**Background**
A start-up maps pipelines, forests and coasts for clients, far from any runway. It needs a hybrid VTOL fixed-wing survey drone: an unmanned aircraft that takes off and lands vertically and cruises on a wing. Its first aircraft must reach field crews soon, and their experience will change details of the later ones. Crews of two travel in a van with chargers for 44.4 V lithium packs.

**Goals**
- Carry 15 kg of payload under the fuselage. Up to 5 kg of it may ride inside instead.
- Hang an outside payload up to 200 mm tall clear of the ground.
- Hover for 3 minutes in all per flight, at full mass.
- Cruise for 5 hours at 110 km/h with 5 kg of payload.
- Fly with or without payload and fuel, without ballast.
- Come apart with hand tools into pieces no longer than 2.0 m.
- Let a person on the ground stop every propeller by hand, without opening anything or reaching past a blade.

**Constraints**
- 60 aircraft a year.
- Take-off mass 50 kg at most; empty mass with batteries 30 kg.
- Assembled size within 4.2 m span, 3.0 m length and 0.9 m height.
- Flight loads of 3 g, and level landings at three times the weight.
- Dry weather, -20 to 50 °C, rough grass and gravel.
- The mapping camera is given: 72 x 100 x 44 mm, 0.42 kg, looking straight down, held by two M4 screws 76 mm apart.
- Batteries have a nominal 44.4 V, to suit the crews' chargers.

The designer's answer:

**What the brief asks in numbers**

At 50 kg the weight is 490 N, so each of four rotors carries 123 N in hover. At 110 km/h (30.6 m/s) the dynamic pressure is 573 Pa. Lengths called x run forward from the top boom bolt.

**1. Separate lift and cruise drives**

With a lift-to-drag ratio near 10, cruise takes 49 N x 30.6 m/s / 0.65 = 2.3 kW. Five hours is 11.5 kWh, or over 50 kg of lithium packs, so cruise burns petrol. Tilting rotors would still draw on batteries and would add pivots that must not fail. Four fixed electric rotors lift the aircraft, and a 5 kW opposed twin pushes it. The price is about 4.4 kg of lift drive that idles in cruise.

**2. Rotors on two booms, clear of wing and pusher**

- The 736 mm rotors stand 703 mm either side of the centre line, at x = 620 and -750. The rear discs start 109 mm behind the wing.
- The 590 mm pusher passes about 50 mm from the rear discs. That is the tightest gap between blades.
- Hover needs about 2.0 kW per rotor, or 4.6 N·m at 4,200 rpm. The motors give 5.8 N·m, and 8 at peak.
- Top thrust is estimated at 200 N per rotor, which needs about 7.5 N·m.

**3. A wing that splits at the pod**

Area is about 1.25 m². Cruise needs a lift coefficient of 0.68, and the stall comes near 80 km/h. A one-piece wing would be 3.8 m long, so each panel slides 300 mm onto a 35/31 mm carbon joiner. Two 8 mm pins per side, held by sprung plungers, lock it.

The spar steps from 38 to 25 mm at y = 760. There, 3 g gives 197 N·m / 614 mm³ = 321 MPa. A 30 mm torque tube takes the boom's pitching moment to the pins.

**4. Booms that carry load inside**

The spine is a 40 x 40 x 1.2 mm aluminium tube. A rear rotor at 200 N, 615 mm from the nearest wing bolt, gives 123 N·m / 2,339 mm³ = 53 MPa in the tube's full section. The connector's 25 mm hole removes 30 mm² of its top wall; the doubler leaves 33 mm² beside the hole. The bolts clamp spine, doubler and aluminium pillars, with no plastic between to creep.

**5. Balance without ballast**

Engine and tail are heavy, so the packs lie in the nose. The rotors' centre is at x = -65, the payload's at -63 and the tank's at -58. The empty centre of gravity is estimated at -89. That is far back on the chord, and the large tailplane between the fins makes up for it.

**6. Formed skins over a tabbed skeleton**

Carbon sandwich would be lighter, but every shell means hours of hand lay-up. At 60 a year, ABS formed over moulds repeats quickly. It needs 3° of draft and carries little load, so plywood frames, tube spars and spruce strips carry the rest. Hinges, fins and fairings are printed in nylon, where a change needs no new tool. The penalty is mass, which in the end outweighs the quicker making of the skins.

**7. Legs as springs**

Two bows of 6.35 mm 7075 aluminium each form a left and a right leg. A rear foot carries 141 N at rest. At three times that, the outer bolt hole sees 423 N x 280 mm / 319 mm³ = 371 MPa, against a yield near 500. The belly stands 290 mm above the ground with the legs unloaded.

**8. Control forces**

Full deflection in cruise, taken as pressure x area x chord x 0.6, needs about 1.5 N·m at the elevator, 0.9 at an aileron and 0.7 at a rudder. The servos give 1.5 N·m continuously and 3.5 at stall. The elevator has no continuous margin, so full deflection must be brief.

**9. Power, fuel and the stop button**

- Two 12-cell 8 Ah packs feed bus bars, then a 175 A fuse per wing. Hover draws about 210 A: 16 Ah x 0.8 / 210 A = 3.7 minutes.
- Servos and ignition each have a small pack of their own. Packs of 7.4 V would be 0.7 kg lighter but need another charger, so these have twelve cells too, 3.5 Ah each. They are strapped on top of the lift packs, and converters beside those make the 7.4 V. Servos and camera take (2 A x 7.4 V + 6 W) x 5 h / 0.9 = 116 Wh of 155. With warm cells that is enough for one long flight, not two; what these and the lift packs still give at -20 °C has to be worked out. The converter holds 7.4 V until its pack is nearly empty, and the flight controller reads only the voltage behind it, so it can't warn of a low servo pack. A voltage sensor ahead of each converter must report to the flight controller, and both small packs must be fully charged before every flight.
- Leads cross each transport joint in connectors that mate as the joint closes.
- The front frame is a closed bulkhead between the batteries and the fuel. The leads to the wings, the engine and the satellite receiver pass it in sealed grommets and run on over the tank. A chafed lead could light fuel vapour there, so each needs a closed, fuel-proof conduit from the front frame to its wing socket, the rear tray or the receiver; its fit above the tank has to be worked out. The polyethylene tank holds 12 L, about 9 kg.
- The stop button sits in a well under the nose, about 350 mm outside the nearest disc, seen from above. It opens both pack switches and the ignition supply.

**Making**

- Thermoformed ABS: pod, hatch, centre wing, wing, boom and tail skins.
- Laser-cut birch plywood, varnished: frames, trays and most ribs. The firewall's edge is bevelled on a router.
- Sintered PA12: control surfaces, fins, tips, fairings, blocks, bushes, seam strips.
- Sawn spruce: stringers, dowels, edge strips.
- Aluminium: leg bows laser cut and bent; feet and hard points milled; sockets, latches and pedestals turned; spines and tail tubes sawn and drilled.
- Routed beech: pusher. Spun aluminium: spinner. Rotationally moulded polyethylene: tank.
- Bought: motors, rotors, speed controllers, engine, servos, packs, converters, carbon tubes, connectors, avionics.

**Assembly**

1. Dress the engine and bolt it to the firewall through rubber isolators.
2. Tab frames and trays together from the firewall forward, round the tank. Lay leads and hoses.
3. Fit leg blocks, bows and feet to the belly; lower the skeleton in; bond on the back.
4. Add the wing stubs, joiner sleeve, centre wing, avionics, camera and packs.
5. Build each wing on its spar and slide it on. Bolt its boom underneath.
6. Join tailplane and fins, then plug the tail tubes into the booms.
7. Test motor directions and cut-offs, then fit the propellers.

For transport the tail comes off first, since it ties the booms together. The avionics tray lifts out through the hatch, and the control surfaces' servos come out on their hatches or covers.

**Check against the brief**

| Target | Verdict |
|---|---|
| 60 a year | Printing, cutting and turning suit it; laying up carbon skins by hand may not; rate to be tested |
| Empty mass 30 kg | Missed: estimated 34.8 kg plus 2 kg of leads and hoses |
| 15 kg payload within 50 kg | Missed: payload and fuel share about 13 kg |
| Payload 200 mm tall | Met: 290 mm under the belly with the legs unloaded, about 230 in the hardest landing |
| Hover 3 minutes | 3.7 calculated; to be tested |
| 5 hours with 5 kg | To be tested; 50 - 36.8 - 5 = 8.2 kg of fuel allows 1.6 kg/h |
| No ballast | Outside payload and tank lie within 10 mm of the rotors' centre, but 5 kg inside the nose moves the balance about 60 mm forward, and further once the structure is lighter, which also shifts the empty balance; to be calculated anew, then tested in flight |
| Pieces under 2.0 m | Met: pod with pusher, 1.76 m; booms 1.74 m, with their rotors turned across; hex keys and a spanner undo the bolts, and the wings' plungers lift by hand |
| Stop by hand | Provided; cut-off to be tested |
| Size | Met: 3.80 x 2.69 x 0.79 m, within 4.2 x 3.0 x 0.9 m |
| 3 g in flight | 321 MPa in the spar, and 15 kg x 9.81 x 3 = 441 N on the payload's four inserts and their bonded blocks; to be tested |
| Landing at three times the weight | Bow stays below yield in a single landing, by nominal stress; notch effect and fatigue at its bolt holes to be worked out, belly joint to be tested |
| Rough grass and gravel | Not shown: the pusher's tips pass 431 - 295 = 136 mm above the ground with the legs unloaded, and lower in a hard landing; clearance on uneven ground to be calculated, thrown stones to be tested |
| -20 to 50 °C | To be tested, once the packs' capacity in the cold is known |
| Camera | Met: 50 mm port and two M4 screws 2 x 38 = 76 mm apart, as given |
| 44.4 V | Met: all four packs have twelve cells, and converters make 7.4 V for servos and ignition |

Mass is the main weakness, and the plastic skins are its main cause. Load-bearing carbon sandwich must replace them, with the control receiver's aerial moved outside it, and frames, ribs, spines and printed parts must get lighter too, to save 36.8 - 30 = 6.8 kg plus what the conduits and voltage sensors add. That saving has to be worked out, and costs hand lay-up; it would leave 50 - 30 - 15 = 5 kg for fuel at full payload. The tank is built in, so replacing it means opening a bonded pod. The lift motors have no seals, which limits the aircraft to dry weather. The hatch's two rear screws need a key at every pack change.

The model that follows doesn't yet have the conduits, the small packs' voltage sensors or the lighter structure. All three hold up its release.

design.py (build123d, millimetres) builds the pieces and their assembly, and ends with product, the parts list, where each made piece names the folder of its shop programs. Its other words: bodies: what moves as one, the first standing still; joins: how the copies of a body hold; joints: a tree, each at 0 in the pose drawn; loops: pins that close a linkage; cables: drawn only; order: each copy with the way it comes from, and how far; show: about six seconds of the product at work; carries: the load of its use; yearly: how many are made in a year; spec: the ratings, loads, sizes and flows of such a product; drives: what moves each axis; tools: tool points with their payload; balances: it walks, flies, swims or balances. Part 1 of 5:

FILE: design.py
"""Hybrid VTOL fixed-wing survey drone: four electric lift rotors on two booms, and a petrol pusher.

x points forward from the boom bolts, y to the left wing, z up from the floor. Airframe pieces keep the
aircraft's x and measure z from their own datum: the pod's parting, the wing's chord plane, the boom's axis.
Of a left and a right copy, the left one is listed first.
"""

import math
from bisect import bisect
from functools import cache
from itertools import accumulate

from build123d import *


# ---- Datums and fits
SIDES = (1, -1)
POD_Z, WING_Z, BOOM_Z, BOOM_Y = 370, 467, 420, 703
DECK = WING_Z - POD_Z  # the chord plane above the pod's parting
BOND, RIM_GAP = 0.1, 0.18  # glue lines: in general, and between the rims of two skins
SKIRT, SKIN_DRAFT = 15, 3  # a formed skin is drawn this far past its rim, with this draft
PRINT_WALL, FLAP_WALL = 1.0, 1.4
SEAM_STRIP, SEAM_GAP = (14, 1), 0.15  # backs the butt joint of two shells: width and thickness, glue line

POD_WALL = 1.5
POD_ROWS = [  # x, half width, height and fullness above the parting, depth and fullness below it
    (-535, 72, 112, 2.8, 24, 2.4),
    (-450, 118, 130, 2.9, 58, 2.8),
    (-370, 150, 139, 3.0, 78, 3.2),
    (-280, 172, 145, 3.2, 80, 3.4),
    (-150, 183, 150, 3.2, 80, 3.4),
    (150, 186, 147, 3.2, 80, 3.4),
    (260, 186, 151, 3.0, 80, 3.4),
    (400, 184, 170, 2.7, 80, 3.2),
    (540, 182, 182, 2.5, 80, 3.0),
    (660, 174, 174, 2.4, 78, 2.8),
    (760, 152, 146, 2.3, 73, 2.5),
    (840, 117, 102, 2.2, 60, 2.3),
    (900, 64, 50, 2.1, 36, 2.1),
    (926, 35, 25, 2.0, 20, 2.0),
]
TAIL_X, NOSE_X = POD_ROWS[0][0], POD_ROWS[-1][0]
NOSE_TIP_ROWS = [(935, 0.68), (943, 0.37), (947, 0.18)]  # x, share of the pod's end
PITOT_X, PITOT_Z, PITOT_D, PITOT_BORE, PITOT_LENGTH = 915, -4, 4, 2, 33
STATIC_X, STATIC_Z, STATIC_LENGTH = 400, -14, 12  # a static port in each flank
POD_SEAM_XS = (-500, -50, 400, 850)  # ends of the seam strips
HATCH_X, HATCH_Z, HATCH_SLOPE = 150, 116, 5.5  # rear end of the hatch's seat, which falls toward the nose
BROW_X, BROW_LEAN = 806, 24  # front seam of the hatch: where it meets the seat, and its lean
SEAM = 0.5
SILL_T, SILL_WIDTH, SILL_XS, SILL_R = 3, 16, (145, 778, 812), 20  # rear end, front of its opening, front end
TONGUE_X, TONGUE = 828, (48, 40, 3)  # holds the hatch's front end down
HATCH_LATCH_X, HATCH_LATCH_UP, HATCH_SCREW = 505, 13, (160, 111)
HUMP_ROWS = [  # fairing of the centre wing: x, half width, height, fullness, lean of its flanks
    (-535, 45, 15, 2.0, 0.20),
    (-450, 93, 34, 2.0, 0.30),
    (-380, 140, 42, 2.0, 0.40),
    (-320, 182, 46, 2.0, 0.48),
    (-270, 208, 49, 2.0, 0.50),
    (-150, 226, 53, 2.1, 0.45),
    (0, 226, 55, 2.2, 0.35),
    (80, 203, 53, 2.3, 0.26),
    (150, 165, 50, 2.4, 0.17),
]
CENTRE_SCREWS = [(80, 200), (-165, 200), (-330, 152)]  # the fairing lifts off, for engine screws, ignition, filter and hoses
FILLET_XS, FILLET = (-436, 144), (60, 17)  # under the fairing's rim: ends, width and depth

# ---- Frames and trays of the pod: plywood, tabbed into each other
FRAME_T, FIREWALL_T, FRAME_GAP, WINDOW_R = 4, 8, 0.1, 14
NOSE_FRAME_X, BATTERY_FRAME_X, PAYLOAD_FRAME_X, FRONT_FRAME_X, REAR_FRAME_X = 790, 572, 288, 140, -291
FIREWALL_X, CRADLE_X = TAIL_X + FIREWALL_T / 2, -45
FRAME_NECKS = {FRONT_FRAME_X: 158, REAR_FRAME_X: 126}  # half the width of what rises into the centre wing
TAB, TAB_PLAY = 24, 0.3
TRAYS = {  # rear and front frame, top face, thickness, half width, y of the tabs
    "battery": (BATTERY_FRAME_X, NOSE_FRAME_X, -44, 4, 104, (-45, 45)),
    "payload": (PAYLOAD_FRAME_X, BATTERY_FRAME_X, -60, 6, 110, (-60, 60)),
    "power": (FRONT_FRAME_X, PAYLOAD_FRAME_X, -52, 3, 92, (-28, 28)),
    "tank": (REAR_FRAME_X, FRONT_FRAME_X, -60, 6, 125, (-60, 60)),
    "rear": (FIREWALL_X, REAR_FRAME_X, -4, 4, 60, (0,)),
}
WEBS = {  # rear and front frame, y, thickness, lower edge, middle and height of the tabs
    "centre rib": (REAR_FRAME_X, FRONT_FRAME_X, 120, 8, 78, 86, 16),
    "engine bearer": (FIREWALL_X, REAR_FRAME_X, 50, 6, -4, 32, TAB),
}
AVIONICS_Z, AVIONICS_T, AVIONICS_WIDTH, RISER_SLOT = 54, 4, 122, (204, 54, 86)  # the tray that lifts out; its slots' front end and sides
LEDGE, LEDGE_BOSS, LEDGE_SCREW = (5, 236, 6), (20, 14, 10), 14  # what it is screwed to
ENGINE_WAY, ENGINE_WAY_Z = (50, 28), 44
BULKHEAD_WAY, BULKHEAD_WAY_YS, LANE_Z = (44, 16), (-65, 0, 65), 79  # where leads pass the front frame, over the tank
SIDE_WAY, STRAP_SLOT = (144, -24, 48, 28), (26, 5)  # where they pass the payload bay's frames: y, lower and upper edge, width

# ---- Cargo hangs under the rotors' centre, from four inserts that lie flush in the belly
CARGO_BLOCK, CARGO_TOP, CARGO_Y, CARGO_BOSS = (20, 150), -66.2, 60, 12
CARGO_XS = [x + (FRAME_T + BOND + CARGO_BLOCK[0]) / 2 for x in (FRONT_FRAME_X, REAR_FRAME_X)]

# ---- The stop button and the switches stand in a well under the nose, clear of all blades
WELL_X, WELL_Z, WELL_D, WELL_WALL, WELL_FLOOR, WELL_FLANGE = 836, -28, 70, 1.5, 3, 6
STOP_AT, STOP_D, SWITCHES = (WELL_X, 15), 16, ((WELL_X - 12, -16), (WELL_X + 12, -16))

LEG_XS, LEG_Z, LEG_T, LEG_R, LEG_ANGLE = (255, -329), 285, 6.35, 38, 62
LEG_KNEE_Y, LEG_LENGTH, LEG_WIDTHS, LEG_BOLT_YS = 170, 282, (54, 30), (30, 85)
LEG_SADDLE, LEG_PLATE, LEG_POST = (48, 200), (36, 190, 1.52), (8.7, 20)  # the plate's clinched posts stand on the bow
LEG_BLOCK_Z = LEG_Z - POD_Z + LEG_POST[1] - LEG_PLATE[2] - BOND / 2
RUNNER_Y, RUNNER_T, RUNNER_TOP = 99, 6, -30  # the upright webs at both ends of a leg block
FOOT_T, FOOT_BOLT_X, FOOT_BOLT_UP, PAD_D, PAD_T = 32, 8, 14, 25, 4
FOOT_LENGTH, FOOT_HEIGHT, FOOT_EYE = 38, 36, (21, 13, 14)  # eye: out, up, across

# ---- Wing: NACA section, formed skins as on the pod
WING_WALL, WING_THICK, WING_CAMBER = 1.0, 0.13, 0.025
ROOT_Y, ROOT_LE, ROOT_CHORD = 213, 112, 397
TIP_Y, TIP_LE, TIP_CHORD = 1800, 40, 286
EDGE, EDGE_R, NOSE_DRAFT = 0.8, 4, 0.012  # half the trailing edge and its radius; draft of the skins at the leading edge
WINGLET_ROWS = [  # y, z, cant, leading edge, trailing edge, thickness
    (1838, 1, 8, 37, -246, 0.125),
    (1867, 7, 27, 14, -251, 0.105),
    (1885, 19, 50, -66, -262, 0.085),
    (1894, 34, 65, -172, -276, 0.085),
    (1898, 49, 72, -266, -288, 0.14),
]
AILERON_Y, AILERON_X, AILERON_Z, AILERON_TILT = 1206, -186, 4.5, 2  # inner end, hinge line, slope of its pushrod
COVE_X, COVE_DRAFT = -174.5, 10
SPAR_X, SPAR_Z = -50, 9
SPAR, OUTER_SPAR, JOINER = (38, 35.2), (25, 22), (35, 31)  # outside and bore
SPAR_END, JOINER_END, JOINER_PLAY, BUSH_LENGTH, TIP_PLUG = 760, 513, 0.5, 20, 12
TORQUE_X, TORQUE_Z, TORQUE_TUBE = 23, 6.5, (30, 27)  # takes the boom's pitching moment to the wing pins
RIBS = [(216.2, 6), (250, 6), (400, 3), (560, 3), (850, 3), (1020, 3), (1400, 3), (1590, 3)]  # y, thickness
STRINGER, NOTCH_PLAY = (4, 6), 0.5  # spruce under the skins: width and depth
STRINGERS = {  # ends, and shares of the chord; the first is under the upper skin only
    "inner": ((257, 680), (0.12, 0.27, 0.49, 0.70)),
    "outer": ((725, 1783), (0.12, 0.26, 0.435, 0.69)),
}
NOSE_DOWEL, NOSE_DOWEL_YS, WEDGE, WEDGE_YS, COVE_STRIP = 7, (257, 1783), (7, 22), (257, 1200), (3.6, 8)  # back the skins' seams
SERVO_RIB_Y, SERVO_RIB_T = 1195, 8
LATCH_XS, LATCH_Y, LATCH_D, LATCH_LENGTH, LATCH_DROP, LATCH_THREAD = (48, -209), 200, 14, 22, 16, 10
WING_PIN_D, WING_PIN_HOLE, WING_PIN_YS, WING_PIN_GROOVE = 8, 8.2, (186, 253), (5, 5)
PLUG_X, PLUG = -125, (66, 30, 18)
COMPASS, WING_WAY_X, COMPASS_WAY = (30, 14, 8), -116, (-166, 6, 6)  # its lead passes behind the servo: x, z, diameter
EYE_T, EYE_WIDTH, EYE_TOP, EYE_HOLE = 3.04, 28, 64, 8
GPS_X, GPS = -5, (50, 42, 14)
HARD_POINT_T, HARD_POINT_XS, HARD_POINT_SEAT, HARD_POINT_THREAD, HARD_POINT_R = 12, (62, -152), 20, 24, 4.2
TOP_HOLE, PILLAR_HOLES = 18, (24, 18)  # over the top bolt; round the hard point's pillars in wing and boom
BOOM_BOLT_XS, GROMMET_WALL = (48, -95, -135), 1.5
BOOM_PLUG, BOOM_PLUG_Z, BOOM_PLUG_NECK, BOOM_SOCKET_NECK = (36, 36, 18), -4.5, (22, 14), 25  # neck: diameter, depth in the socket
BOOM_PLUG_X = HARD_POINT_XS[1] - (BOOM_PLUG[0] + BOND) / 2

# ---- Booms
BOOM_WALL, BOOM_PITCH, BOOM_SEAM_XS = 1.0, 25, (-940, -410, 120, 650)
BOOM_ROWS = [  # as for the pod
    (-985, 21, 21, 2.0, 21, 2.0),
    (-930, 26, 24, 2.7, 24, 2.6),
    (-860, 33, 27, 3.8, 28, 3.4),
    (-800, 41, 28, 4.0, 28, 3.4),
    (-750, 44, 28, 4.0, 28, 3.4),
    (-690, 40, 28, 4.0, 28, 3.4),
    (-600, 31, 28, 4.0, 28, 3.4),
    (-520, 30, 28, 4.0, 28, 3.4),
    (-350, 30, 28, 4.0, 28, 3.4),
    (-260, 30, 28, 4.0, 42, 3.0),
    (-160, 30, 28, 4.0, 28, 3.4),
    (400, 30, 28, 4.0, 28, 3.4),
    (480, 31, 28, 4.0, 28, 3.4),
    (560, 40, 28, 4.0, 28, 3.4),
    (620, 43, 28, 4.0, 28, 3.2),
    (668, 35, 25, 3.2, 24, 2.6),
    (700, 21, 16, 2.4, 15, 2.2),
    (718, 8, 7, 2.0, 7, 2.0),
]
BOOM_END_X = BOOM_ROWS[0][0]
PYLON_Z, PYLON_WEB_XS = 20, (-48, -205)
PYLON_ROWS = [(-300, 8, 7, 3, 0.05), (-268, 18, 25, 4, 0.05), (-200, 24, 30, 4, 0.05), (40, 25, 31, 4, 0.05), (92, 24, 28, 4, 0.05), (124, 22, 17, 4, 0.05), (172, 10, 6, 3, 0.05)]
SPINE, SPINE_WALL, SPINE_XS = 40, 1.2, (-858, 645)  # square aluminium tube
SPINE_TOP = SPINE / 2
SPINE_WINDOWS, SPINE_WINDOW = ((550, 660), (-772, -700)), (33, 5)  # in its floor under the motors: ends; width and corner
DOUBLER_XS, DOUBLER = (-215, 70), (36, 3.04)  # bonded inside it under the wing
WEB_Z = SPINE_TOP - SPINE_WALL
DOUBLER_Z = WEB_Z - BOND / 2 - DOUBLER[1]
FORMER_XS, NACELLE_FORMER_XS, FORMER_T = (380, 200, -380, -500), (560, -690), 4
ESC_XS, ESC, ESC_SCREW_PITCH = (490, -615), (100, 32, 22), 86
ESC_WAY_D, BOLT_WAY_D, SCREW_WAY_D = 60, 12, 7  # from below: cooling air and the way out for a controller; for keys
SOCKET_D, SOCKET_XS, SOCKET_BOLT_XS, SOCKET_STOP_X = 37.5, (-1025, -775), (-790, -845), -905
COLLAR_D, COLLAR_BOLT_X, TAIL_TUBE, TAIL_TUBE_END = 41, -1005, (32, 30), -1475
TUBE_CONNECTOR, FIN_CONNECTOR = (TAIL_TUBE[1] - BOND, 14), (12 - BOND, 10)  # mate as the tail goes together: diameter, length

# ---- Lift motors and rotors
MOTOR_XS, MOTOR_Z, MOTOR_D, MOTOR_H, MOTOR_PCD, PEDESTAL_D = (620, -750), 30, 104, 50, 35, 48
MOTOR_PLATE_XS, MOTOR_PLATE_R = (-50, 22), 4  # of the doubler's section: its ends from the motor's axis, away from the wing; its corners
ROTOR_HUB, ROTOR_PCD, ROTOR_SEAT, PLATE_T = (44, 9), 25, MOTOR_H + 2, 3.04
ROTOR_ROWS = [(14, 24, 4, 0.26), (48, 30, 13, 0.17), (84, 54, 19, 0.10), (122, 66, 17, 0.08), (180, 60, 12, 0.07), (250, 46, 9, 0.06), (312, 33, 7, 0.06), (352, 22, 6, 0.07), (368, 10, 6, 0.12)]  # radius, chord, pitch angle, thickness
ROTORS = {"front left": (0, 1, 10, -1), "rear left": (1, 1, 177, 1), "front right": (0, -1, 6, 1), "rear right": (1, -1, 72, -1)}  # station, side, angle as parked, hand

# ---- Tail
FIN_LE, FIN_TIP_LE, FIN_TE, FIN_TOP, FIN_THICK = -1337, -1500, -1706, 373, 0.10
FIN_JOINT_X = -1366.5  # the fin's nose is a piece of its own, since the printer takes 340
SKID_ROWS = [(-35, -1345, -1706, 0.095), (-51, -1355, -1657, 0.10), (-67, -1369, -1600, 0.11), (-82, -1392, -1527, 0.12), (-92, -1425, -1470, 0.13)]  # z, leading and trailing edge, thickness
RUDDER_X, RUDDER_ZS, RUDDER_SERVO_Z = -1622, (50, 345), 128
COVER_XS, COVER_ZS, COVER_SCREWS = (-22, 42), (-48, 24), ((10, -43), (10, 19))  # in the servo's frame
TAIL_LE, TAIL_CHORD, TAIL_THICK, TAIL_SKIN_Y, TAIL_END_Y = -1370, 305, 0.12, 674, 678
ELEVATOR_X, ELEVATOR_YS, TAIL_COVE_X, TAIL_BOLT_XS = -1615, (5, 602), -1605, (-1450, -1580)
TAIL_SPAR_X, TAIL_SPAR, TAIL_RIB_YS, TAIL_CABLE_X, TAIL_PLUG = -1485, (20, 18), (230, 460), -1510, 22
ELEVATOR_JOINER, CROSS_PIN_Y, STRIP_T = (8, 6, 100), 38, 3
HINGE_D, HINGE_PLAY, END_GAP = 3, 0.3, 1.5
AILERON_ROD_YS, ELEVATOR_ROD_YS = (SERVO_RIB_Y - SERVO_RIB_T / 2, 1866), (210, 676)  # hinge rods, which draw out
HINGE_EYE, HINGE_FOOT, HINGE_SIDE_PLAY = (8, 6), (24, 1), 1  # diameter and thickness; its foot's length and thickness
ELEVATOR_GAP, ELEVATOR_SIDE_PLAY = 2.5, 2  # at its tips and beside its eyes: room for the nylon to grow in the heat along the tailplane's carbon spar

# ---- Servos and their linkages; the frame of each has z along the output and x toward the hinge
SERVO, SERVO_SHAFT_X, SERVO_LUG_Z, SERVO_LUG_T = (40, 20, 36), 10, -11, 2.5  # standard case
SERVO_HOLES = [(x, y) for x in (-14, 34) for y in (-5, 5)]  # standard 48 x 10
SERVO_PLAY, SERVO_POST = 0.5, 8  # round the case for its lead; the posts that it is screwed to
SERVO_WAY_D, SERVO_HATCH, SERVO_HATCH_PITCH = 74, (84, 1.2), 66  # the servo comes out on its hatch
LINK, LINK_SHANK, ARM, ARM_Z, HORN_T, BALL_H, PILOT_D = 80, 20, 27, 6.5, 3.5, 6, 2.3

# ---- Engine and pusher; the engine's frame has its origin on the crank axis in the mounting face
ENGINE_X, ENGINE_Z, ISOLATOR, STANDOFF, STANDOFF_D = -560, 431, (20, 15), 10, 14
ENGINE_BOLTS = [(y, z) for y in (-35, 35) for z in (15, -50)]
CYLINDER_X, ENGINE_TOP, DRIVE_X, CARB_X, CARB_BOLT, CARB_FLANGE = -52, 32, -130, -65, 26, 4
STACK_Y, STACK, STACK_FLANGE, STACK_BOLT, SLEEVE, SLEEVE_UP = 64, (25, 22.5, 118), (46, 4), 18, (29, 45), 71
THROTTLE_SERVO, THROTTLE_TRAVEL, NIPPLE = (4, -24, 72), 75, (-37, 19, 50)
BRACKET_T, BRACKET_R, BRACKET_BOLTS = 3.04, 4, ((-11, 9), (-25, 9))
PUSHER_ANGLE, PUSHER_HUB, PUSHER_PCD, PILOT = 6, (52, 54, 24), 30, (10, 44)
PUSHER_ROWS = [  # 23 x 15 inch: radius, chord, pitch angle, thickness, share of the hub's square section
    (26, 46, 24, 0.30, 1), (44, 45, 25, 0.28, 0.8), (66, 44, 25, 0.24, 0.42), (92, 45, 25, 0.19, 0.12), (124, 47, 24, 0.15, 0),
    (165, 46, 20, 0.13, 0), (210, 40, 16, 0.12, 0), (250, 32, 13.5, 0.12, 0), (278, 23, 12, 0.13, 0), (295, 11, 11.5, 0.22, 0),
]
BACKPLATE, SPINNER_T, SPINNER_POST = (72, 4), 1, (10, 6)
SPINNER_ROWS = [(34, 0), (33, 20), (29, 44), (21.5, 68), (13, 86), (5, 94)]  # inside: radius, height

# ---- Tank; it is built in, and its stopper and pickup come out upward when the centre wing's fairing is off
TANK, TANK_X, TANK_R, TANK_WALL, TANK_PAD = (380, 300, 128), -58, 30, 2.5, 2
TANK_NECK, TANK_NECK_X, TANK_MOUTH = (42, 20), -130, 25
STOPPER_D = 28.5  # as its screw swells it: the mouth squeezes it 12 %
TANK_STRAP_XS, PACK_STRAP_XS, STRAP = (60, -135), (655, 715), (20, 1.5)
FILLER_X, FILLER_Z, FILLER_D, VENT, VENT_D, DRAIN_XS, DRAIN_D = -335, 40, 10, (-258, -70), 8, (120, -240, -365), 6
IGNITION, IGNITION_AT, FILTER_AT, CLUNK, CLUNK_X = (70, 50, 28), (-400, -16), (-400, 30), (14, 3, 20), -70
KILL_SWITCH, KILL_SWITCH_AT = (30, 24, 10), (-325, -14)

# ---- Packs, power and avionics
PACK, PACK_X, PACK_Y = (193, 77, 66), 679, 39
SMALL_PACK, SMALL_PACK_X, SMALL_PACK_Y = (134, 62, 41), 707, 33  # on the lift packs: for the servos on the left, for the ignition on the right
CONVERTERS, CONVERTER_X, CONVERTER_Y = ((110, 22, 60), (60, 22, 44)), 685, 93  # beside the lift packs, in the same order
MAIN_PLUG, MAIN_PLUG_X, MAIN_PLUG_DEPTH = (32, 20, 34), 622, 12
PACK_SWITCH, PACK_SWITCH_AT, POWER_MODULE, POWER_MODULE_X = (70, 45, 20), (81, 8), (25, 40, 12), 256
BUS_XS, BUS_YS, FUSE_Y, BUS_BAR, BUS_HEIGHT = (170, 206), (16, 48), 78, (15, 112, 2.28), 12  # minus and plus bar; screws for the packs and the wings
FUSE, LUG_T, LUG_REACH, LUG_HEIGHT = (12, 14, 7, 0.8), 1.5, 13.5, 14
CAMERA_X, CAMERA_BOLT_Y, PORT_D, WHIP = 470, 38, 50, (395, -90)
BOARD, BOARD_AT, BOARD_SPACER = (80, 92, 1.6), (242, 72), 6
BOARD_HOLES = [(x * (BOARD[0] / 2 - 4.5), y * (BOARD[1] / 2 - 4.5)) for x in SIDES for y in SIDES]
BOARD_PLUGS = {"battery": (0, 20), "left wing": (-32, -21), "right wing": (-32, 6), "throttle": (-32, 28), "controller": (12, -38), "camera": (33, 26), "ignition": (20, 39)}
PILOT_AT, DAMPER, DAMPERS = (214, 0), (15, 6), [(x, y) for x in (-36, 36) for y in (-12, 12)]
RADIO, RADIO_AT, RECEIVER, RECEIVER_AT, AIRSPEED = (57, 30, 13), (245, -98), (46, 27, 14), (245, -56), (30, 20, 14)
TRAY_WAY = (274, -31, 10, 30)  # leads rise through the avionics tray: x, y, length, width


# ======================================================================== Lines and lofts
def tan(angle):
    return math.tan(math.radians(angle))


def polar(radius, angle):
    return radius * math.cos(math.radians(angle)), radius * math.sin(math.radians(angle))


def spaced(first, last, count):
    return [first + (last - first) * k / (count - 1) for k in range(count)]


def crossing(gap, low, high):
    """Where gap() changes its sign between low and high."""
    for _ in range(32):
        mid = (low + high) / 2
        low, high = (mid, high) if (gap(mid) > 0) == (gap(low) > 0) else (low, mid)
    return low


def blend(rows, x):
    """The sizes at station x, on smooth curves through the rows that never overshoot them."""
    last = len(rows) - 2
    k = min(max(bisect([row[0] for row in rows], x) - 1, 0), last)

    def slope(i, j):
        p, q = ((rows[m + 1][j] - rows[m][j]) / (rows[m + 1][0] - rows[m][0]) for m in (max(i - 1, 0), min(i, last)))
        return 2 * p * q / (p + q) if p * q > 0 else 0

    h = rows[k + 1][0] - rows[k][0]
    t = (x - rows[k][0]) / h
    return [(1 + 2 * t) * (1 - t) ** 2 * rows[k][j] + t * (1 - t) ** 2 * h * slope(k, j)
            + t * t * (3 - 2 * t) * rows[k + 1][j] + t * t * (t - 1) * h * slope(k + 1, j) for j in range(1, len(rows[0]))]


def halves(rows):
    """A body's rows as an upper and a lower half, whose flanks lean in from the parting by the draft."""
    return [tuple((r[0], r[1], r[k], r[k + 1], tan(SKIN_DRAFT) * r[k] / r[1]) for r in rows) for k in (2, 4)]


(BACK, BELLY), (BOOM_TOP, BOOM_BOTTOM), HUMP = halves(POD_ROWS), halves(BOOM_ROWS), tuple(HUMP_ROWS)


def hull_point(rows, x, angle, inset=0.0):
    """y and height of a half hull at station x, angle degrees round from its left rim, inset under the skin."""
    def on_skin(x, angle):
        width, height, full, lean = blend(rows, x)
        across, up = polar(1, angle)
        reach = (abs(across) ** full + max(up, 0) ** full) ** (-1 / full)
        return width * (1 - lean * reach * up) * reach * across, height * reach * up

    y, z = on_skin(x, angle)
    if not inset:
        return y, z
    (y0, z0), (y1, z1), (y2, z2) = on_skin(x, angle - 0.1), on_skin(x, angle + 0.1), on_skin(x + 0.1, angle)
    run = math.hypot(y1 - y0, z1 - z0)
    out_y, out_z = (z1 - z0) / run, (y0 - y1) / run
    depth = inset * math.hypot(1, ((y2 - y) * out_y + (z2 - z) * out_z) / 0.1)
    return y - depth * out_y, z - depth * out_z


def hull_width(rows, x, height, inset=0.0):
    return hull_point(rows, x, crossing(lambda a: hull_point(rows, x, a, inset)[1] - height, -3, 90), inset)[0]


def hull_height(rows, x, y, inset=0.0):
    return hull_point(rows, x, crossing(lambda a: hull_point(rows, x, a, inset)[0] - abs(y), 0, 90), inset)[1]


def stations(rows, first, last, count):
    """Stations that lie closer together where the outline is steep."""
    fine = spaced(first, last, 400)
    points = [(x, *(1.5 * size for size in blend(rows, x)[:2])) for x in fine]
    run = [0, *accumulate(map(math.dist, points, points[1:]))]
    return [blend(list(zip(run, fine)), s)[0] for s in spaced(0, run[-1], count)]


@cache
def hull(rows, side, inset=0.0, past=(0, 0), pitch=28):
    """The solid half of a hull above (side 1) or below (-1) its parting, with a skirt that runs on past it."""
    first, last = rows[0][0] - past[0], rows[-1][0] + past[1]
    angles, skirt, wires = [-3.75, *spaced(0, 180, 25), 183.75], SKIRT + inset, []
    for x in stations(rows, first, last, max(round((last - first) / pitch), 8)):
        points = [Vector(x, y, side * z) for y, z in (hull_point(rows, x, a, inset) for a in angles)]
        foot = points[0].Y + skirt * tan(SKIN_DRAFT)
        hem = Wire.make_polygon([points[-1], (x, -foot, -side * skirt), (x, foot, -side * skirt), points[0]], close=False)
        wires.append(Wire([Edge.make_spline(points, parameters=angles), *hem.edges()]))
    return Solid.make_loft(wires)


def foil_point(u, side, chord, thick, camber=0.0, inset=0.0):
    """x behind the leading edge (negative) and height of a NACA section, at the root u of the chord fraction."""
    def on_skin(u):
        s = max(u, 0) ** 2
        half = 5 * thick * chord * (0.2969 * u - 0.126 * s - 0.3516 * s**2 + 0.2843 * s**3 - 0.1036 * s**4) + EDGE * s
        line = camber * chord * (1 - ((s - 0.4) / (0.4 if s < 0.4 else 0.6)) ** 2)
        return -chord * (s + NOSE_DRAFT * u) / (1 + NOSE_DRAFT), half + side * line

    (x, z), (x0, z0), (x1, z1) = on_skin(u), on_skin(u - 0.001), on_skin(u + 0.001)
    run = math.hypot(x1 - x0, z1 - z0)
    return x - inset * (z1 - z0) / run, side * (z + inset * (x1 - x0) / run)


def foil_at(section, x, side, inset=0.0):
    """u and height of one side of a section (leading edge, chord, thickness, camber) at station x."""
    u = crossing(lambda u: section[0] + foil_point(u, side, *section[1:], inset)[0] - x, 0, 1.01)
    return u, foil_point(u, side, *section[1:], inset)[1]


def foil(plane, section, inset=0.0, rear=None):
    """A whole section (leading edge, chord, thickness, camber) as a wire, cut off square at station rear."""
    le, *shape = section
    upper, lower = ([foil_point(u, side, *shape, inset) for u in spaced(0, 1 if rear is None else foil_at(section, rear, side, inset)[0], 15)[1:]] for side in (1, -1))
    points = [plane.from_local_coords((le + x, z)) for x, z in [*upper[::-1], (-inset, 0), *lower]]
    return Wire([Edge.make_spline(points, parameters=list(range(len(points)))), Edge.make_line(points[-1], points[0])])


def across(y):
    """The plane of a rib: local x forward, local y up, and its normal toward the right wing."""
    return Plane((0, y, 0), x_dir=(1, 0, 0), z_dir=(0, -1, 0))


def wing_section(y):
    share = (y - ROOT_Y) / (TIP_Y - ROOT_Y)
    return ROOT_LE + share * (TIP_LE - ROOT_LE), ROOT_CHORD + share * (TIP_CHORD - ROOT_CHORD), WING_THICK, WING_CAMBER


def tail_section(y=0):
    """The same at every y."""
    return TAIL_LE, TAIL_CHORD, TAIL_THICK, 0


def fin_section(z):
    le = FIN_LE + (FIN_TIP_LE - FIN_LE) * z / FIN_TOP
    return le, le - FIN_TE, FIN_THICK, 0


def foil_prism(section, first, last, inset=0.0, rear=None):
    return Solid.extrude(Face(foil(across(first), section, inset, rear)), (0, last - first, 0))


def panel(section_at, first, last, side, inset=0.0):
    """The solid half of a wing or tailplane between two y, with a skirt that runs on past the chord plane."""
    wires, skirt = [], SKIRT + inset
    for y in (first, last):
        le, *shape = section_at(y)
        steps = spaced(-1 / 16, 1 - 0.2 * EDGE_R / shape[0], 18)
        *points, centre = (Vector(le + x, y, z) for x, z in (*(foil_point(u, side, *shape, inset) for u in steps), foil_point(steps[-1], side, *shape, EDGE_R)))
        middle, end = (centre + Vector(x, 0, side * z) for x, z in (polar(EDGE_R - inset, angle) for angle in (120, 135)))
        hem = [end, (end.X - skirt - side * end.Z, y, -side * skirt), (points[0].X + 1, y, -side * skirt), points[0]]
        wires.append(Wire([Edge.make_spline(points, parameters=steps), Edge.make_three_point_arc(points[-1], middle, end), *Wire.make_polygon(hem, close=False).edges()]))
    return Solid.make_loft(wires, ruled=True)


def block(xs, ys, zs):
    """A box between pairs of coordinates."""
    return Solid.make_box(*(abs(b - a) for a, b in (xs, ys, zs)), Plane((min(xs), min(ys), min(zs))))


def rod(d, start, way, length):
    return Solid.make_cylinder(d / 2, length, Plane(start, z_dir=way))


def drilled(holes, reach=200):
    """Drills along z for a list of x, y, diameter."""
    return [rod(d, (x, y, -reach), (0, 0, 1), 2 * reach) for x, y, d in holes]


def circle_of(pcd, count=4):
    return [polar(pcd / 2, 360 * (k + 0.5) / count) for k in range(count)]


def facing(point, way, x_dir=None):
    """A place whose z points along way."""
    return Plane(point, x_dir=x_dir, z_dir=way).location


def parting(side):
    """Cuts a formed skin at its rim, half a glue line from the parting."""
    return Plane((0, 0, side * RIM_GAP / 2), x_dir=(1, 0, 0), z_dir=(0, 0, side))


def cove(x, first, last, side, grown=0.0):
    """The drafted step in a skin behind which a control surface lies."""
    def outline(z):
        lean = z * tan(COVE_DRAFT) + grown / math.cos(math.radians(COVE_DRAFT))
        return Wire.make_polygon([(x + lean, first - lean, side * z), (x + lean, last, side * z), (x - 200, last, side * z), (x - 200, first - lean, side * z)])

    return Solid.make_loft([outline(-2 * SKIRT), outline(40)], ruled=True)


def skin(outside, inside, side, holes=()):
    """A formed skin: one body less the other, trimmed at the rim and drilled."""
    with BuildPart() as shell:
        add(outside)
        add(inside, mode=Mode.SUBTRACT)
        split(bisect_by=parting(side))
        if holes:
            add(drilled(holes), mode=Mode.SUBTRACT)
    return shell.part


def turned(profile):
    """A piece of revolution about z, from its half section as radius, z."""
    with BuildPart() as piece:
        with BuildSketch(Plane.XZ):
            Polygon(*profile, align=None)
        revolve(axis=Axis.Z)
    return piece.part


def tube(sizes, length):
    with BuildPart() as piece:
        with BuildSketch():
            Circle(sizes[0] / 2)
            Circle(sizes[1] / 2, mode=Mode.SUBTRACT)
        extrude(amount=length)
    return piece.part


def case(sizes, radius=2):
    """The housing of a bought unit, standing on z = 0."""
    with BuildPart() as piece:
        with BuildSketch():
            RectangleRounded(sizes[0], sizes[1], radius)
        extrude(amount=sizes[2])
        chamfer(piece.edges().group_by(Axis.Z)[-1], min(1, radius / 2))
    return piece.part


# ======================================================================== Frames of the moving parts
POD, WING, ENGINE = Pos(0, 0, POD_Z), Pos(0, 0, WING_Z), Pos(ENGINE_X, 0, ENGINE_Z)
BOOMS = [Pos(0, s * BOOM_Y, BOOM_Z) for s in SIDES]
TAILPLANE = Pos(0, 0, BOOM_Z)
SEAT = Pos(HATCH_X, 0, HATCH_Z) * Rot(0, HATCH_SLOPE, 0)  # the hatch's frame in the pod's
SERVO_RISE = SERVO_RIB_T / 2 - SERVO_LUG_Z  # from the middle of a servo rib to the servo's top


def aileron_servo(side):
    ahead, up = polar(LINK, AILERON_TILT)
    return Plane((AILERON_X + ahead, side * (SERVO_RIB_Y + SERVO_RISE), AILERON_Z + up), x_dir=(-ahead, 0, -up), z_dir=(0, side, 0))


RUDDER_SERVO = Plane((RUDDER_X + LINK, 0, RUDDER_SERVO_Z), x_dir=(-1, 0, 0), z_dir=(0, 0, 1))
ELEVATOR_SERVO = Plane((ELEVATOR_X + LINK, SERVO_RISE, 0), x_dir=(-1, 0, 0), z_dir=(0, 1, 0))
THROTTLE = Plane(THROTTLE_SERVO, x_dir=(-1, 0, 0), z_dir=(0, -1, 0))
LINKAGES = {  # the servo's place, the angle of arm and horn, the range
    "left aileron": (WING * aileron_servo(1).location, -90, (-20, 20)),
    "right aileron": (WING * aileron_servo(-1).location, 90, (-20, 20)),
    "left rudder": (BOOMS[0] * RUDDER_SERVO.location, 90, (-25, 25)),
    "right rudder": (BOOMS[1] * RUDDER_SERVO.location, -90, (-25, 25)),
    "elevator": (TAILPLANE * ELEVATOR_SERVO.location, -90, (-25, 25)),
    "throttle": (ENGINE * THROTTLE.location, 90 - THROTTLE_TRAVEL / 2, (0, THROTTLE_TRAVEL)),
}


# ======================================================================== Pod
LEG_BOLTS = [(x, s * y) for x in LEG_XS for s in SIDES for y in LEG_BOLT_YS]
LEG_HOLES = [(x, y, LEG_POST[0] + 0.3) for x, y in LEG_BOLTS]
CARGO_BOLTS = [(x, s * CARGO_Y) for x in CARGO_XS for s in SIDES]
BELLY_HOLES = [*LEG_HOLES, *((x, y, CARGO_BOSS + 0.5) for x, y in CARGO_BOLTS), (CAMERA_X, 0, PORT_D), *((CAMERA_X, s * CAMERA_BOLT_Y, 9) for s in SIDES),
               (*WHIP, 8), (*VENT, VENT_D), *((x, 0, DRAIN_D) for x in DRAIN_XS), (WELL_X, 0, WELL_D)]
CENTRE_HOLES = [*((x, s * LATCH_Y, LATCH_D + 1) for x in LATCH_XS for s in SIDES), (GPS_X, 0, 8)]
SLEEVE_NOTCH = (SPAR[0] + 2, DECK + SPAR_Z - SPAR[0] / 2 - 0.5)  # width, floor
EYE_NOTCH = (EYE_WIDTH + 4, ROOT_Y - EYE_T - 0.6)  # width, inner edge


def seat_z(x):
    """Height of the rim that the pod's back is trimmed to: under the centre wing, and ahead of it under the hatch."""
    return HATCH_Z - (x - HATCH_X) * tan(HATCH_SLOPE) if x >= SILL_XS[0] else DECK - BOND / 2


@cache
def seam(foot, lean):
    """Points on the pod's back from flank to flank, in a plane that meets the hatch's seat at station foot."""
    def point(angle):
        x = crossing(lambda x: x - foot - (hull_point(BACK, x, angle)[1] - seat_z(foot)) * tan(lean), foot - 60, foot + 80)
        return Vector(x, *hull_point(BACK, x, angle))

    first = crossing(lambda angle: point(angle).Z - seat_z(foot) + 3, 5, 85)
    return [point(angle) for angle in spaced(first, 180 - first, 15)]


def on_flank(x, z, side):
    """A place on the pod's left (1) or right flank; z points out of the skin."""
    def at(x, z):
        return Vector(x, side * hull_width(BACK if z > 0 else BELLY, x, abs(z)), z)

    return Plane(at(x, z), z_dir=side * (at(x, z + 0.5) - at(x, z - 0.5)).cross(at(x + 0.5, z) - at(x - 0.5, z)))


STATIC_PORTS, FILLER = [on_flank(STATIC_X, STATIC_Z, s) for s in SIDES], on_flank(FILLER_X, FILLER_Z, 1)


def through(place, d):
    """Drills a skin square to its face."""
    return rod(d, place.offset(2).origin, -place.z_dir, 8)


def make_belly():
    with BuildPart() as piece:
        add(skin(hull(BELLY, -1), hull(BELLY, -1, POD_WALL, (1, 1)), -1, BELLY_HOLES))
        add([through(port, PITOT_D + BOND) for port in STATIC_PORTS], mode=Mode.SUBTRACT)
    return piece.part


def seam_face(upper, lower, inset, x):
    """y of a seam strip's face, inset under the skin: at its edges and at the parting."""
    return [min(hull_width(rows, x, z, inset + SEAM_GAP) for rows in (upper, lower)) for z in (SEAM_STRIP[0] / 2, 0)]


def seam_strip(upper, lower, wall, first, last):
    """Lies behind the left seam of two shells, or turned over behind the right one."""
    half = SEAM_STRIP[0] / 2

    def section(x):
        outer, inner = ([(x, edge, -half), (x, middle, 0), (x, edge, half)] for edge, middle in (seam_face(upper, lower, inset, x) for inset in (wall, wall + SEAM_STRIP[1])))
        return Wire.make_polygon([*outer, *inner[::-1]])

    return Solid.make_loft([section(x) for x in spaced(first + SEAM, last - SEAM, 36)])


def seam_notches(upper, lower, wall, xs):
    """What a frame between stations xs leaves free for the seam strips."""
    inner = min(seam_face(upper, lower, wall + SEAM_STRIP[1], x)[0] for x in xs) - BOND
    with BuildSketch() as notches:
        with Locations([(s * (inner + 5), 0) for s in SIDES]):
            Rectangle(10, SEAM_STRIP[0] + NOTCH_PLAY)
    return notches.sketch


@cache
def make_pod_seam(number):
    return seam_strip(BACK, BELLY, POD_WALL, *POD_SEAM_XS[number - 1 : number + 1])


def make_switch_well():
    """Bonded into the belly by its flange; it keeps the stop button and both switches from knocks."""
    with BuildPart() as piece:
        add(rod(WELL_D + 2 * WELL_FLANGE, (WELL_X, 0, WELL_Z), (0, 0, -1), 60))
        add(hull(BELLY, -1, POD_WALL + BOND), mode=Mode.INTERSECT)
        add(hull(BELLY, -1, POD_WALL + BOND + WELL_WALL), mode=Mode.SUBTRACT)
        add(rod(WELL_D - 0.5, (WELL_X, 0, WELL_Z + WELL_FLOOR), (0, 0, -1), 60) & hull(BELLY, -1))
        add([rod(WELL_D - 0.5 - 2 * WELL_WALL, (WELL_X, 0, WELL_Z), (0, 0, -1), 60), *drilled([(*STOP_AT, STOP_D + 0.2), *((*at, 6.2) for at in SWITCHES)])], mode=Mode.SUBTRACT)
    return piece.part


def cargo_block(x):
    """Bonded to a frame and the belly; its inserts go in from above, and the load draws them against a shoulder."""
    length, width = CARGO_BLOCK
    with BuildPart() as piece:
        with BuildSketch(Plane.XY.offset(CARGO_TOP)):
            with Locations((x, 0)):
                Rectangle(length, width)
                RectangleRounded(length - 6, 2 * (CARGO_Y - CARGO_BOSS), 4, mode=Mode.SUBTRACT)
        extrude(amount=-20)
        add(hull(BELLY, -1, POD_WALL + BOND / 2), mode=Mode.INTERSECT)
        for y in (CARGO_Y, -CARGO_Y):
            add(rod(CARGO_BOSS, (x, y, CARGO_TOP), (0, 0, -1), CARGO_TOP + BELLY[3][2]))
            add([rod(7, (x, y, CARGO_TOP), (0, 0, -1), 10), *drilled([(x, y, 6.2)])], mode=Mode.SUBTRACT)
    return piece.part


def make_front_cargo_block():
    return cargo_block(CARGO_XS[0])


def make_rear_cargo_block():
    return cargo_block(CARGO_XS[1])


def in_hatch(points):
    """Points of the pod in the hatch's frame."""
    return [Plane(SEAT).to_local_coords(p) for p in points]


def make_back():
    brow = [(p.X, p.Y) for p in in_hatch(seam(BROW_X, BROW_LEAN))]
    with BuildPart() as back:
        add(skin(hull(BACK, 1), hull(BACK, 1, POD_WALL, (1, 1)), 1))
        with BuildSketch(Plane(SEAT)):
            with BuildLine():
                Spline(*brow)
                Polyline(brow[-1], (brow[-1][0], -200), (-20, -200), (-20, 200), (brow[0][0], 200), brow[0])
            make_face()
        extrude(amount=150, dir=Plane(SEAT).z_dir, mode=Mode.SUBTRACT)
        add(block((TAIL_X - 5, HATCH_X), (-200, 200), (seat_z(TAIL_X), 200)), mode=Mode.SUBTRACT)
        add(block((SPAR_X - SLEEVE_NOTCH[0] / 2, SPAR_X + SLEEVE_NOTCH[0] / 2), (-200, 200), (SLEEVE_NOTCH[1], 200)), mode=Mode.SUBTRACT)
        add(through(FILLER, FILLER_D + 0.2), mode=Mode.SUBTRACT)
    return back.part


def make_hatch_sill():
    """Stiffens the rim of the opening and carries the latch blocks; it lies under the hatch's seat."""
    def edge(first, last, inward):
        return [tuple(p)[:2] for p in in_hatch(Vector(x, hull_width(BACK, x, seat_z(x), POD_WALL + FRAME_GAP) - inward, seat_z(x)) for x in spaced(first, last, 28))]

    rear, opening, front = SILL_XS
    with BuildPart() as piece:
        with BuildSketch():
            for left, mode in ((edge(rear, front, 0), Mode.ADD), (edge(rear, opening, SILL_WIDTH), Mode.SUBTRACT)):
                right = [(x, -y) for x, y in left]
                with BuildSketch(mode=mode) as outline:
                    with BuildLine():
                        for side in (left, right):
                            Spline(*side)
                        for k in (0, -1):
                            Line(left[k], right[k])
                    make_face()
                    if mode == Mode.SUBTRACT:
                        fillet(outline.vertices().group_by(Axis.X)[-1], SILL_R)
        extrude(amount=SILL_T, dir=(0, 0, 1))
    return piece.part


def hatch_body(inset=0.0):
    return hull(BACK, 1, inset, (1, 1) if inset else (0, 0)).transform_shape(Matrix(SEAT.inverse().wrapped.Transformation()))


def hatch_ends():
    """The hatch's rear and front edge in its own frame."""
    return [in_hatch(edge) for edge in (seam(HATCH_X + SEAM, 0), seam(BROW_X - SEAM - BOND, BROW_LEAN))]


def on_back(x, angle, level):
    """A place on the pod's skin in the hatch's frame: z out of the skin, x level with the seat or else along the pod."""
    at, ahead, round_ = (Plane(SEAT).to_local_coords(Vector(x + dx, *hull_point(BACK, x + dx, angle + da))) for dx, da in ((0, 0), (0.5, 0), (0, 0.2)))
    normal = (round_ - at).cross(ahead - at).normalized()
    return Plane(at, x_dir=(Vector(0, 0, 1) if level else round_ - at).cross(normal) * (1 if level else -1), z_dir=normal)


@cache
def hatch_fixings():
    """Places of the two side latches, then of the two rear screws."""
    latch = crossing(lambda a: hull_point(BACK, HATCH_LATCH_X, a)[1] - seat_z(HATCH_LATCH_X) - HATCH_LATCH_UP, 5, 85)
    screw = crossing(lambda a: hull_point(BACK, HATCH_SCREW[0], a)[0] - HATCH_SCREW[1], 5, 85)
    return [on_back(x, 90 - s * (90 - angle), x == HATCH_LATCH_X) for x, angle in ((HATCH_LATCH_X, latch), (HATCH_SCREW[0], screw)) for s in SIDES]


def make_hatch():
    rear, front = ([(p.X, p.Y) for p in edge] for edge in hatch_ends())
    with BuildPart() as hatch:
        add(hatch_body())
        add(hatch_body(POD_WALL), mode=Mode.SUBTRACT)
        split(bisect_by=Plane.XY.offset(SEAM))
        with BuildSketch(Plane.XY.offset(-5)):
            with BuildLine():
                for edge in (rear, front):
                    Spline(*edge)
                for k, y in ((0, 200), (-1, -200)):
                    Polyline(rear[k], (rear[k][0], y), (front[k][0], y), front[k])
            make_face()
        extrude(amount=150, dir=(0, 0, 1), mode=Mode.INTERSECT)
        add([rod(4.5, place.origin - place.z_dir * 5, place.z_dir, 10) for place in hatch_fixings()], mode=Mode.SUBTRACT)
    return hatch.part


def make_hatch_tongue():
    """Bonded under the hatch's front edge, it hooks under the pod's back."""
    with BuildPart() as piece:
        with BuildSketch(Plane.XY.offset(HATCH_Z / 2)):
            with Locations((TONGUE_X, 0)):
                RectangleRounded(*TONGUE[:2], 10)
        extrude(amount=HATCH_Z)
        add(hull(BACK, 1, POD_WALL + 0.15), mode=Mode.INTERSECT)
        add(hull(BACK, 1, POD_WALL + TONGUE[2]), mode=Mode.SUBTRACT)
    return piece.part


HATCH_BLOCK_GAP = POD_WALL + 0.2


@cache
def make_latch_block():
    """Stands on the sill and takes a hatch latch; z lies along the latch."""
    place = hatch_fixings()[0]
    seat = Plane(place.to_local_coords(Vector(place.origin.X, place.origin.Y, BOND / 2)), z_dir=place.to_local_coords(place.origin + Vector(0, 0, 1)))
    with BuildPart() as piece:
        add([block((-9, 9), (-30, 0), (-HATCH_BLOCK_GAP - 14, -HATCH_BLOCK_GAP - 1)), block((-9, 9), (-6, 6), (-HATCH_BLOCK_GAP - 14, -HATCH_BLOCK_GAP))])
        split(bisect_by=seat)
        add(drilled([(0, 0, 5)]), mode=Mode.SUBTRACT)
    return piece.part


@cache
def make_hatch_lug():
    """Bonded to the front frame, takes a rear screw of the hatch; z lies along the screw."""
    place = Plane(SEAT * hatch_fixings()[2].location)
    reach = place.origin.X - FRONT_FRAME_X - FRAME_T / 2 - BOND
    with BuildPart() as piece:
        add(block((-7, 7), (-6, 6), (-HATCH_BLOCK_GAP - 12, -HATCH_BLOCK_GAP)))
        add(block((-reach, 0), (-6, 6), (-HATCH_BLOCK_GAP - 16, -HATCH_BLOCK_GAP - 3)))
        add(drilled([(0, 0, 5)]), mode=Mode.SUBTRACT)
    return piece.part


def centre_body(inset=0.0, past=0.0):
    """The fairing over the pod, flowing out into the root section on both sides."""
    stubs = panel(lambda y: wing_section(ROOT_Y), -ROOT_Y - 30 - inset, ROOT_Y + 30 + inset, 1, inset)
    return hull(HUMP, 1, inset, (past, past - SEAM), 18).fuse(stubs)


CENTRE_BOSS_GAP = WING_WALL + 0.3


@cache
def centre_fixings():
    """Places of the centre wing's screws, the left ones first; z points out of the skin."""
    def top(x, y):
        return Vector(x, y, foil_at(wing_section(ROOT_Y), x, 1)[1] if x > ROOT_LE - ROOT_CHORD else hull_height(HUMP, x, y))

    return [Plane(top(x, y), z_dir=(top(x + 0.5, y) - top(x - 0.5, y)).cross(top(x, y + 0.5) - top(x, y - 0.5))) for x, y in ((x, s * y) for s in SIDES for x, y in CENTRE_SCREWS)]


def make_centre_wing():
    with BuildPart() as piece:
        add(skin(centre_body(), centre_body(WING_WALL, 1), 1, CENTRE_HOLES))
        add(block((TAIL_X - 5, HATCH_X + 5), (BOND / 2 - ROOT_Y, ROOT_Y - BOND / 2), (-5, 100)), mode=Mode.INTERSECT)
        with BuildSketch():
            with Locations([(SPAR_X, s * (EYE_NOTCH[1] + 10)) for s in SIDES]):
                RectangleRounded(EYE_NOTCH[0], 20, 1.6)
        extrude(amount=60, mode=Mode.SUBTRACT)
        add([rod(4.5, place.origin + place.z_dir, -place.z_dir, 6) for place in centre_fixings()], mode=Mode.SUBTRACT)
    return piece.part


def latch_top(x):
    return round(foil_at(wing_section(ROOT_Y), x, 1)[1] + 1.5)

@cache
def make_left_root_fairing():
    """The underside of a wing stub and its fillet to the pod, with the end rib and the seats of sleeve, latches and socket."""
    section, end, under, inset = wing_section(ROOT_Y), ROOT_Y - BOND / 2, -BOND / 2, WING_WALL + BOND

    def outline(z, inward):
        rim = [Vector(x, blend(HUMP, x)[0] - inward, z) for x in spaced(*FILLET_XS, 20)]
        return Wire([Edge.make_spline(rim), *Wire.make_polygon([rim[-1], (rim[-1].X, 20, z), (rim[0].X, 20, z), rim[0]], close=False).edges()])

    screws = centre_fixings()[: len(CENTRE_SCREWS)]
    with BuildPart() as room:  # leaves a floor, a flange that is bonded to the pod, and a bulkhead from each latch to it
        add(foil_prism(section, 120, end - 3, 1.6, -235))
        add([Pos(0, 0, -DECK) * hull(BACK, 1, -FRAME_GAP - 2), block((ROOT_LE - 22, ROOT_LE), (100, end), (-20, 20))], mode=Mode.SUBTRACT)
        add([block((x - 8, x + 8), (100, end), (-20, 20)) for x in LATCH_XS], mode=Mode.SUBTRACT)
    with BuildPart() as seats:
        add(block((-250, ROOT_LE), (end - 5, end), (-40, 40)))
        add([block((x - 10, x + 10), (LATCH_Y - 10, end), (-40, 40)) for x in LATCH_XS])
        add([block((x - 9, x + 6), (y - 6, end), (-40, 40)) for x, y in CENTRE_SCREWS[:-1]])
        add(rod(SPAR[0] + 6, (SPAR_X, end - 22, SPAR_Z), (0, 1, 0), 22))
        add(foil_prism(section, 180, end, inset, -260), mode=Mode.INTERSECT)
    with BuildPart() as piece:
        add(foil_prism(section, 130, end))
        split(bisect_by=Plane.XY.offset(under), keep=Keep.BOTTOM)
        add(Solid.make_loft([outline(under, 0), outline(under - 1.2, 0), outline(-FILLET[1], FILLET[0])], ruled=True))
        split(bisect_by=across(end))
        add(room.part, mode=Mode.SUBTRACT)
        add(rod(11, screws[-1].offset(-CENTRE_BOSS_GAP).origin, -screws[-1].z_dir, 13))
        add(Pos(0, 0, -DECK) * hull(BACK, 1, -FRAME_GAP), mode=Mode.SUBTRACT)
        add(seats.part)
        add([rod(5, place.origin, -place.z_dir, 12) for place in screws], mode=Mode.SUBTRACT)
        with BuildSketch(across(ROOT_Y)):
            with Locations((SPAR_X, SPAR_Z)):
                Circle((SPAR[0] + BOND) / 2)
            with Locations((PLUG_X, SPAR_Z)):
                Rectangle(PLUG[0] + BOND, PLUG[2] + BOND)
            with Locations([(x, latch_top(x) - LATCH_DROP) for x in LATCH_XS]):
                Circle(WING_PIN_HOLE / 2 + 0.3)
        extrude(amount=60, mode=Mode.SUBTRACT)
        with BuildSketch(across(ROOT_Y)):
            add(eye_outline(BOND))
        extrude(amount=EYE_T + BOND, mode=Mode.SUBTRACT)
        add([rod(LATCH_D + BOND, (x, LATCH_Y, latch_top(x) - LATCH_LENGTH), (0, 0, 1), 40) for x in LATCH_XS], mode=Mode.SUBTRACT)
    return piece.part


def make_right_root_fairing():
    return mirror(make_left_root_fairing(), Plane.XZ)


def eye_outline(grown=0.0):
    with BuildSketch() as outline:
        with Locations((SPAR_X, SPAR_Z)):
            Circle(SPAR[0] / 2 + 3.5 + grown)
        with Locations((SPAR_X, (SPAR_Z + EYE_TOP) / 2)):
            RectangleRounded(EYE_WIDTH + 2 * grown, EYE_TOP - SPAR_Z, 10)
    return outline.sketch


@cache
def make_lifting_eye():
    with BuildPart() as piece:
        with BuildSketch():
            add(eye_outline())
            with Locations((SPAR_X, SPAR_Z)):
                Circle((SPAR[0] + BOND) / 2, mode=Mode.SUBTRACT)
            with Locations((SPAR_X, EYE_TOP - 12)):
                Circle(EYE_HOLE / 2, mode=Mode.SUBTRACT)
        extrude(amount=EYE_T)
    return piece.part


@cache
def make_latch_housing():
    """Takes a wing pin across, and the index plunger that drops into its groove from above."""
    r = LATCH_D / 2
    with BuildPart() as piece:
        add(turned([(4, 0), (r - 0.5, 0), (r, -0.5), (r, 0.5 - LATCH_LENGTH), (r - 0.5, -LATCH_LENGTH), (3.4, -LATCH_LENGTH), (3.4, -LATCH_THREAD), (4, -LATCH_THREAD)]))
        add(rod(WING_PIN_HOLE, (0, -r, -LATCH_DROP), (0, 1, 0), LATCH_D), mode=Mode.SUBTRACT)
    return piece.part


def make_nose_tip():
    def section(x, share=1.0, inset=0.0):
        upper, lower = ([hull_point(rows, NOSE_X, a, inset) for a in spaced(0, 180, 9)] for rows in (BACK, BELLY))
        points = [(upper[0][0], 0), *upper[1:-1], (upper[-1][0], 0), *((y, -z) for y, z in lower[-2:0:-1])]
        return Face(Wire([Edge.make_spline([Vector(x, y * share, PITOT_Z + (z - PITOT_Z) * share) for y, z in points], periodic=True)]))

    with BuildPart() as piece:
        loft([section(NOSE_X + BOND), *(section(*row) for row in NOSE_TIP_ROWS)])
        extrude(section(NOSE_X + BOND, inset=POD_WALL + 0.6), 4, dir=(-1, 0, 0))
        add(rod(PITOT_D + 0.1, (NOSE_X - 10, 0, PITOT_Z), (1, 0, 0), 40), mode=Mode.SUBTRACT)
    return piece.part


# ---- Frames and trays
def half_section(rows, side, xs, inset):
    """Points of half a hull's inside that fit at all stations xs."""
    return [(y, side * z) for y, z in (min((hull_point(rows, x, a, inset) for x in xs), key=lambda p: math.hypot(*p)) for a in spaced(0, 180, 25))]


def inside(upper, lower, xs, inset):
    """The room between two half hulls as a sketch."""
    top, bottom = half_section(upper, 1, xs, inset), half_section(lower, -1, xs, inset)
    rim = min(top[0][0], bottom[0][0])
    with BuildSketch() as room:
        with BuildLine():
            for points in (top, bottom):
                Spline((rim, 0), *points[1:-1], (-rim, 0))
        make_face()
    return room.sketch


def frame_thickness(x):
    return FIREWALL_T if x == FIREWALL_X else FRAME_T


def frame(x, windows=(), holes=(), outline=None):
    """A frame at station x, with a slot for each tab that ends in it. Windows: y, lower and upper edge, width."""
    t = frame_thickness(x)
    faces = (x - t / 2, x + t / 2)
    with BuildPart() as piece:
        with BuildSketch():
            add(outline or inside(BACK, BELLY, faces, POD_WALL + FRAME_GAP))
            top = seat_z(faces[1]) - (SILL_T + BOND / 2 if x > SILL_XS[0] else BOND)
            with Locations((0, top)):
                Rectangle(500, 200, align=(Align.CENTER, Align.MIN), mode=Mode.SUBTRACT)
            if POD_SEAM_XS[0] < x < POD_SEAM_XS[-1]:
                add(seam_notches(BACK, BELLY, POD_WALL, faces), mode=Mode.SUBTRACT)
            if neck := FRAME_NECKS.get(x):
                crown = [(y, DECK + min(hull_height(HUMP, at, y, WING_WALL + FRAME_GAP) for at in faces)) for y in spaced(-neck, neck, 25)]
                with BuildLine():
                    Spline(*crown)
                    Polyline(crown[-1], (neck, top - 5), (-neck, top - 5), crown[0])
                make_face()
            for y, low, high, width in windows:
                with Locations((y, (low + high) / 2)):
                    RectangleRounded(width, high - low, min(WINDOW_R, min(width, high - low) / 2 - 1), mode=Mode.SUBTRACT)
            for y, z, d in holes:
                with Locations((y, z)):
                    Circle(d / 2, mode=Mode.SUBTRACT)
            for *ends, z, thick, _, tabs in TRAYS.values():
                if x in ends and x != FIREWALL_X:
                    with Locations([(y, z - thick / 2) for y in tabs]):
                        Rectangle(TAB + TAB_PLAY, thick + TAB_PLAY, mode=Mode.SUBTRACT)
            for *ends, y, thick, _, z, height in WEBS.values():
                if x in ends:
                    with Locations([(s * y, z) for s in SIDES]):
                        Rectangle(thick + TAB_PLAY, height + TAB_PLAY, mode=Mode.SUBTRACT)
        extrude(amount=t, dir=(0, 0, 1))
    return piece.part


def make_nose_frame():
    return frame(NOSE_FRAME_X, [(s * 58, -30, 34, 70) for s in SIDES])


SIDE_WAYS = [(s * SIDE_WAY[0], *SIDE_WAY[1:]) for s in SIDES]


def make_battery_frame():
    return frame(BATTERY_FRAME_X, [(0, -36, 200, 220), *SIDE_WAYS])


def make_payload_frame():
    """Closed below, it keeps the payload from the bus bars."""
    return frame(PAYLOAD_FRAME_X, [(0, 66, 200, 256), *SIDE_WAYS])


def make_front_frame():
    """A closed bulkhead between fuel and power: leads pass in grommets, which are then filled with sealant."""
    width, height = BULKHEAD_WAY
    return frame(FRONT_FRAME_X, [(y, LANE_Z - height / 2, LANE_Z + height / 2, width) for y in BULKHEAD_WAY_YS])


def make_rear_frame():
    return frame(REAR_FRAME_X, [*((s * 101, -44, 66, 76) for s in SIDES), (0, 8, 122, 74)])


def firewall_blank():
    """The firewall with its openings, and a square edge that is a little too large."""
    way = (0, ENGINE_WAY_Z - ENGINE_WAY[1] / 2, ENGINE_WAY_Z + ENGINE_WAY[1] / 2, ENGINE_WAY[0])
    return frame(FIREWALL_X, [way], [(y, ENGINE_Z - POD_Z + z, 5.8) for y, z in ENGINE_BOLTS], inside(BACK, BELLY, (TAIL_X + FIREWALL_T,), POD_WALL / 2))


def make_firewall():
    """Its edge is bevelled to the taper of the tail, so that its whole thickness is bonded."""
    blank, from_pod = firewall_blank(), as_frame(FIREWALL_X, FIREWALL_T).inverse()
    rooms = [hull(rows, side, POD_WALL + FRAME_GAP, (1, 1)).split(Plane.XY, keep) for rows, side, keep in ((BACK, 1, Keep.TOP), (BELLY, -1, Keep.BOTTOM))]
    with BuildPart() as piece:
        for room in rooms:
            add(blank & from_pod * room)
    return piece.part


def make_tank_cradle():
    _, _, top, thick, width, _ = TRAYS["tank"]
    with BuildPart() as piece:
        with BuildSketch():
            add(inside(BACK, BELLY, (CRADLE_X - FRAME_T / 2, CRADLE_X + FRAME_T / 2), POD_WALL + FRAME_GAP))
            with Locations((0, top - thick - BOND / 2)):
                Rectangle(2 * width - 30, 40, align=(Align.CENTER, Align.MAX), mode=Mode.INTERSECT)
        extrude(amount=FRAME_T, dir=(0, 0, 1))
    return piece.part


def between(rear, front):
    """The clear length between two frames."""
    return rear + frame_thickness(rear) / 2, front - frame_thickness(front) / 2


def tray(name, windows=(), holes=()):
    """A tray with its tabs; against the firewall it has none. Windows: x, y, length, width."""
    rear, front, _, thick, width, tabs = TRAYS[name]
    x0, x1 = between(rear, front)
    with BuildPart() as piece:
        with BuildSketch():
            with Locations(((x0 + x1) / 2, 0)):
                Rectangle(x1 - x0, 2 * width)
            for x in sorted({rear, front} - {FIREWALL_X}):
                with Locations([(x, y) for y in tabs]):
                    Rectangle(frame_thickness(x), TAB)
            for x, y, length, wide in windows:
                with Locations((x, y)):
                    RectangleRounded(length, wide, min(10, length / 4, wide / 4), mode=Mode.SUBTRACT)
            for x, y, d in holes:
                with Locations((x, y)):
                    Circle(d / 2, mode=Mode.SUBTRACT)
        extrude(amount=thick)
    return piece.part
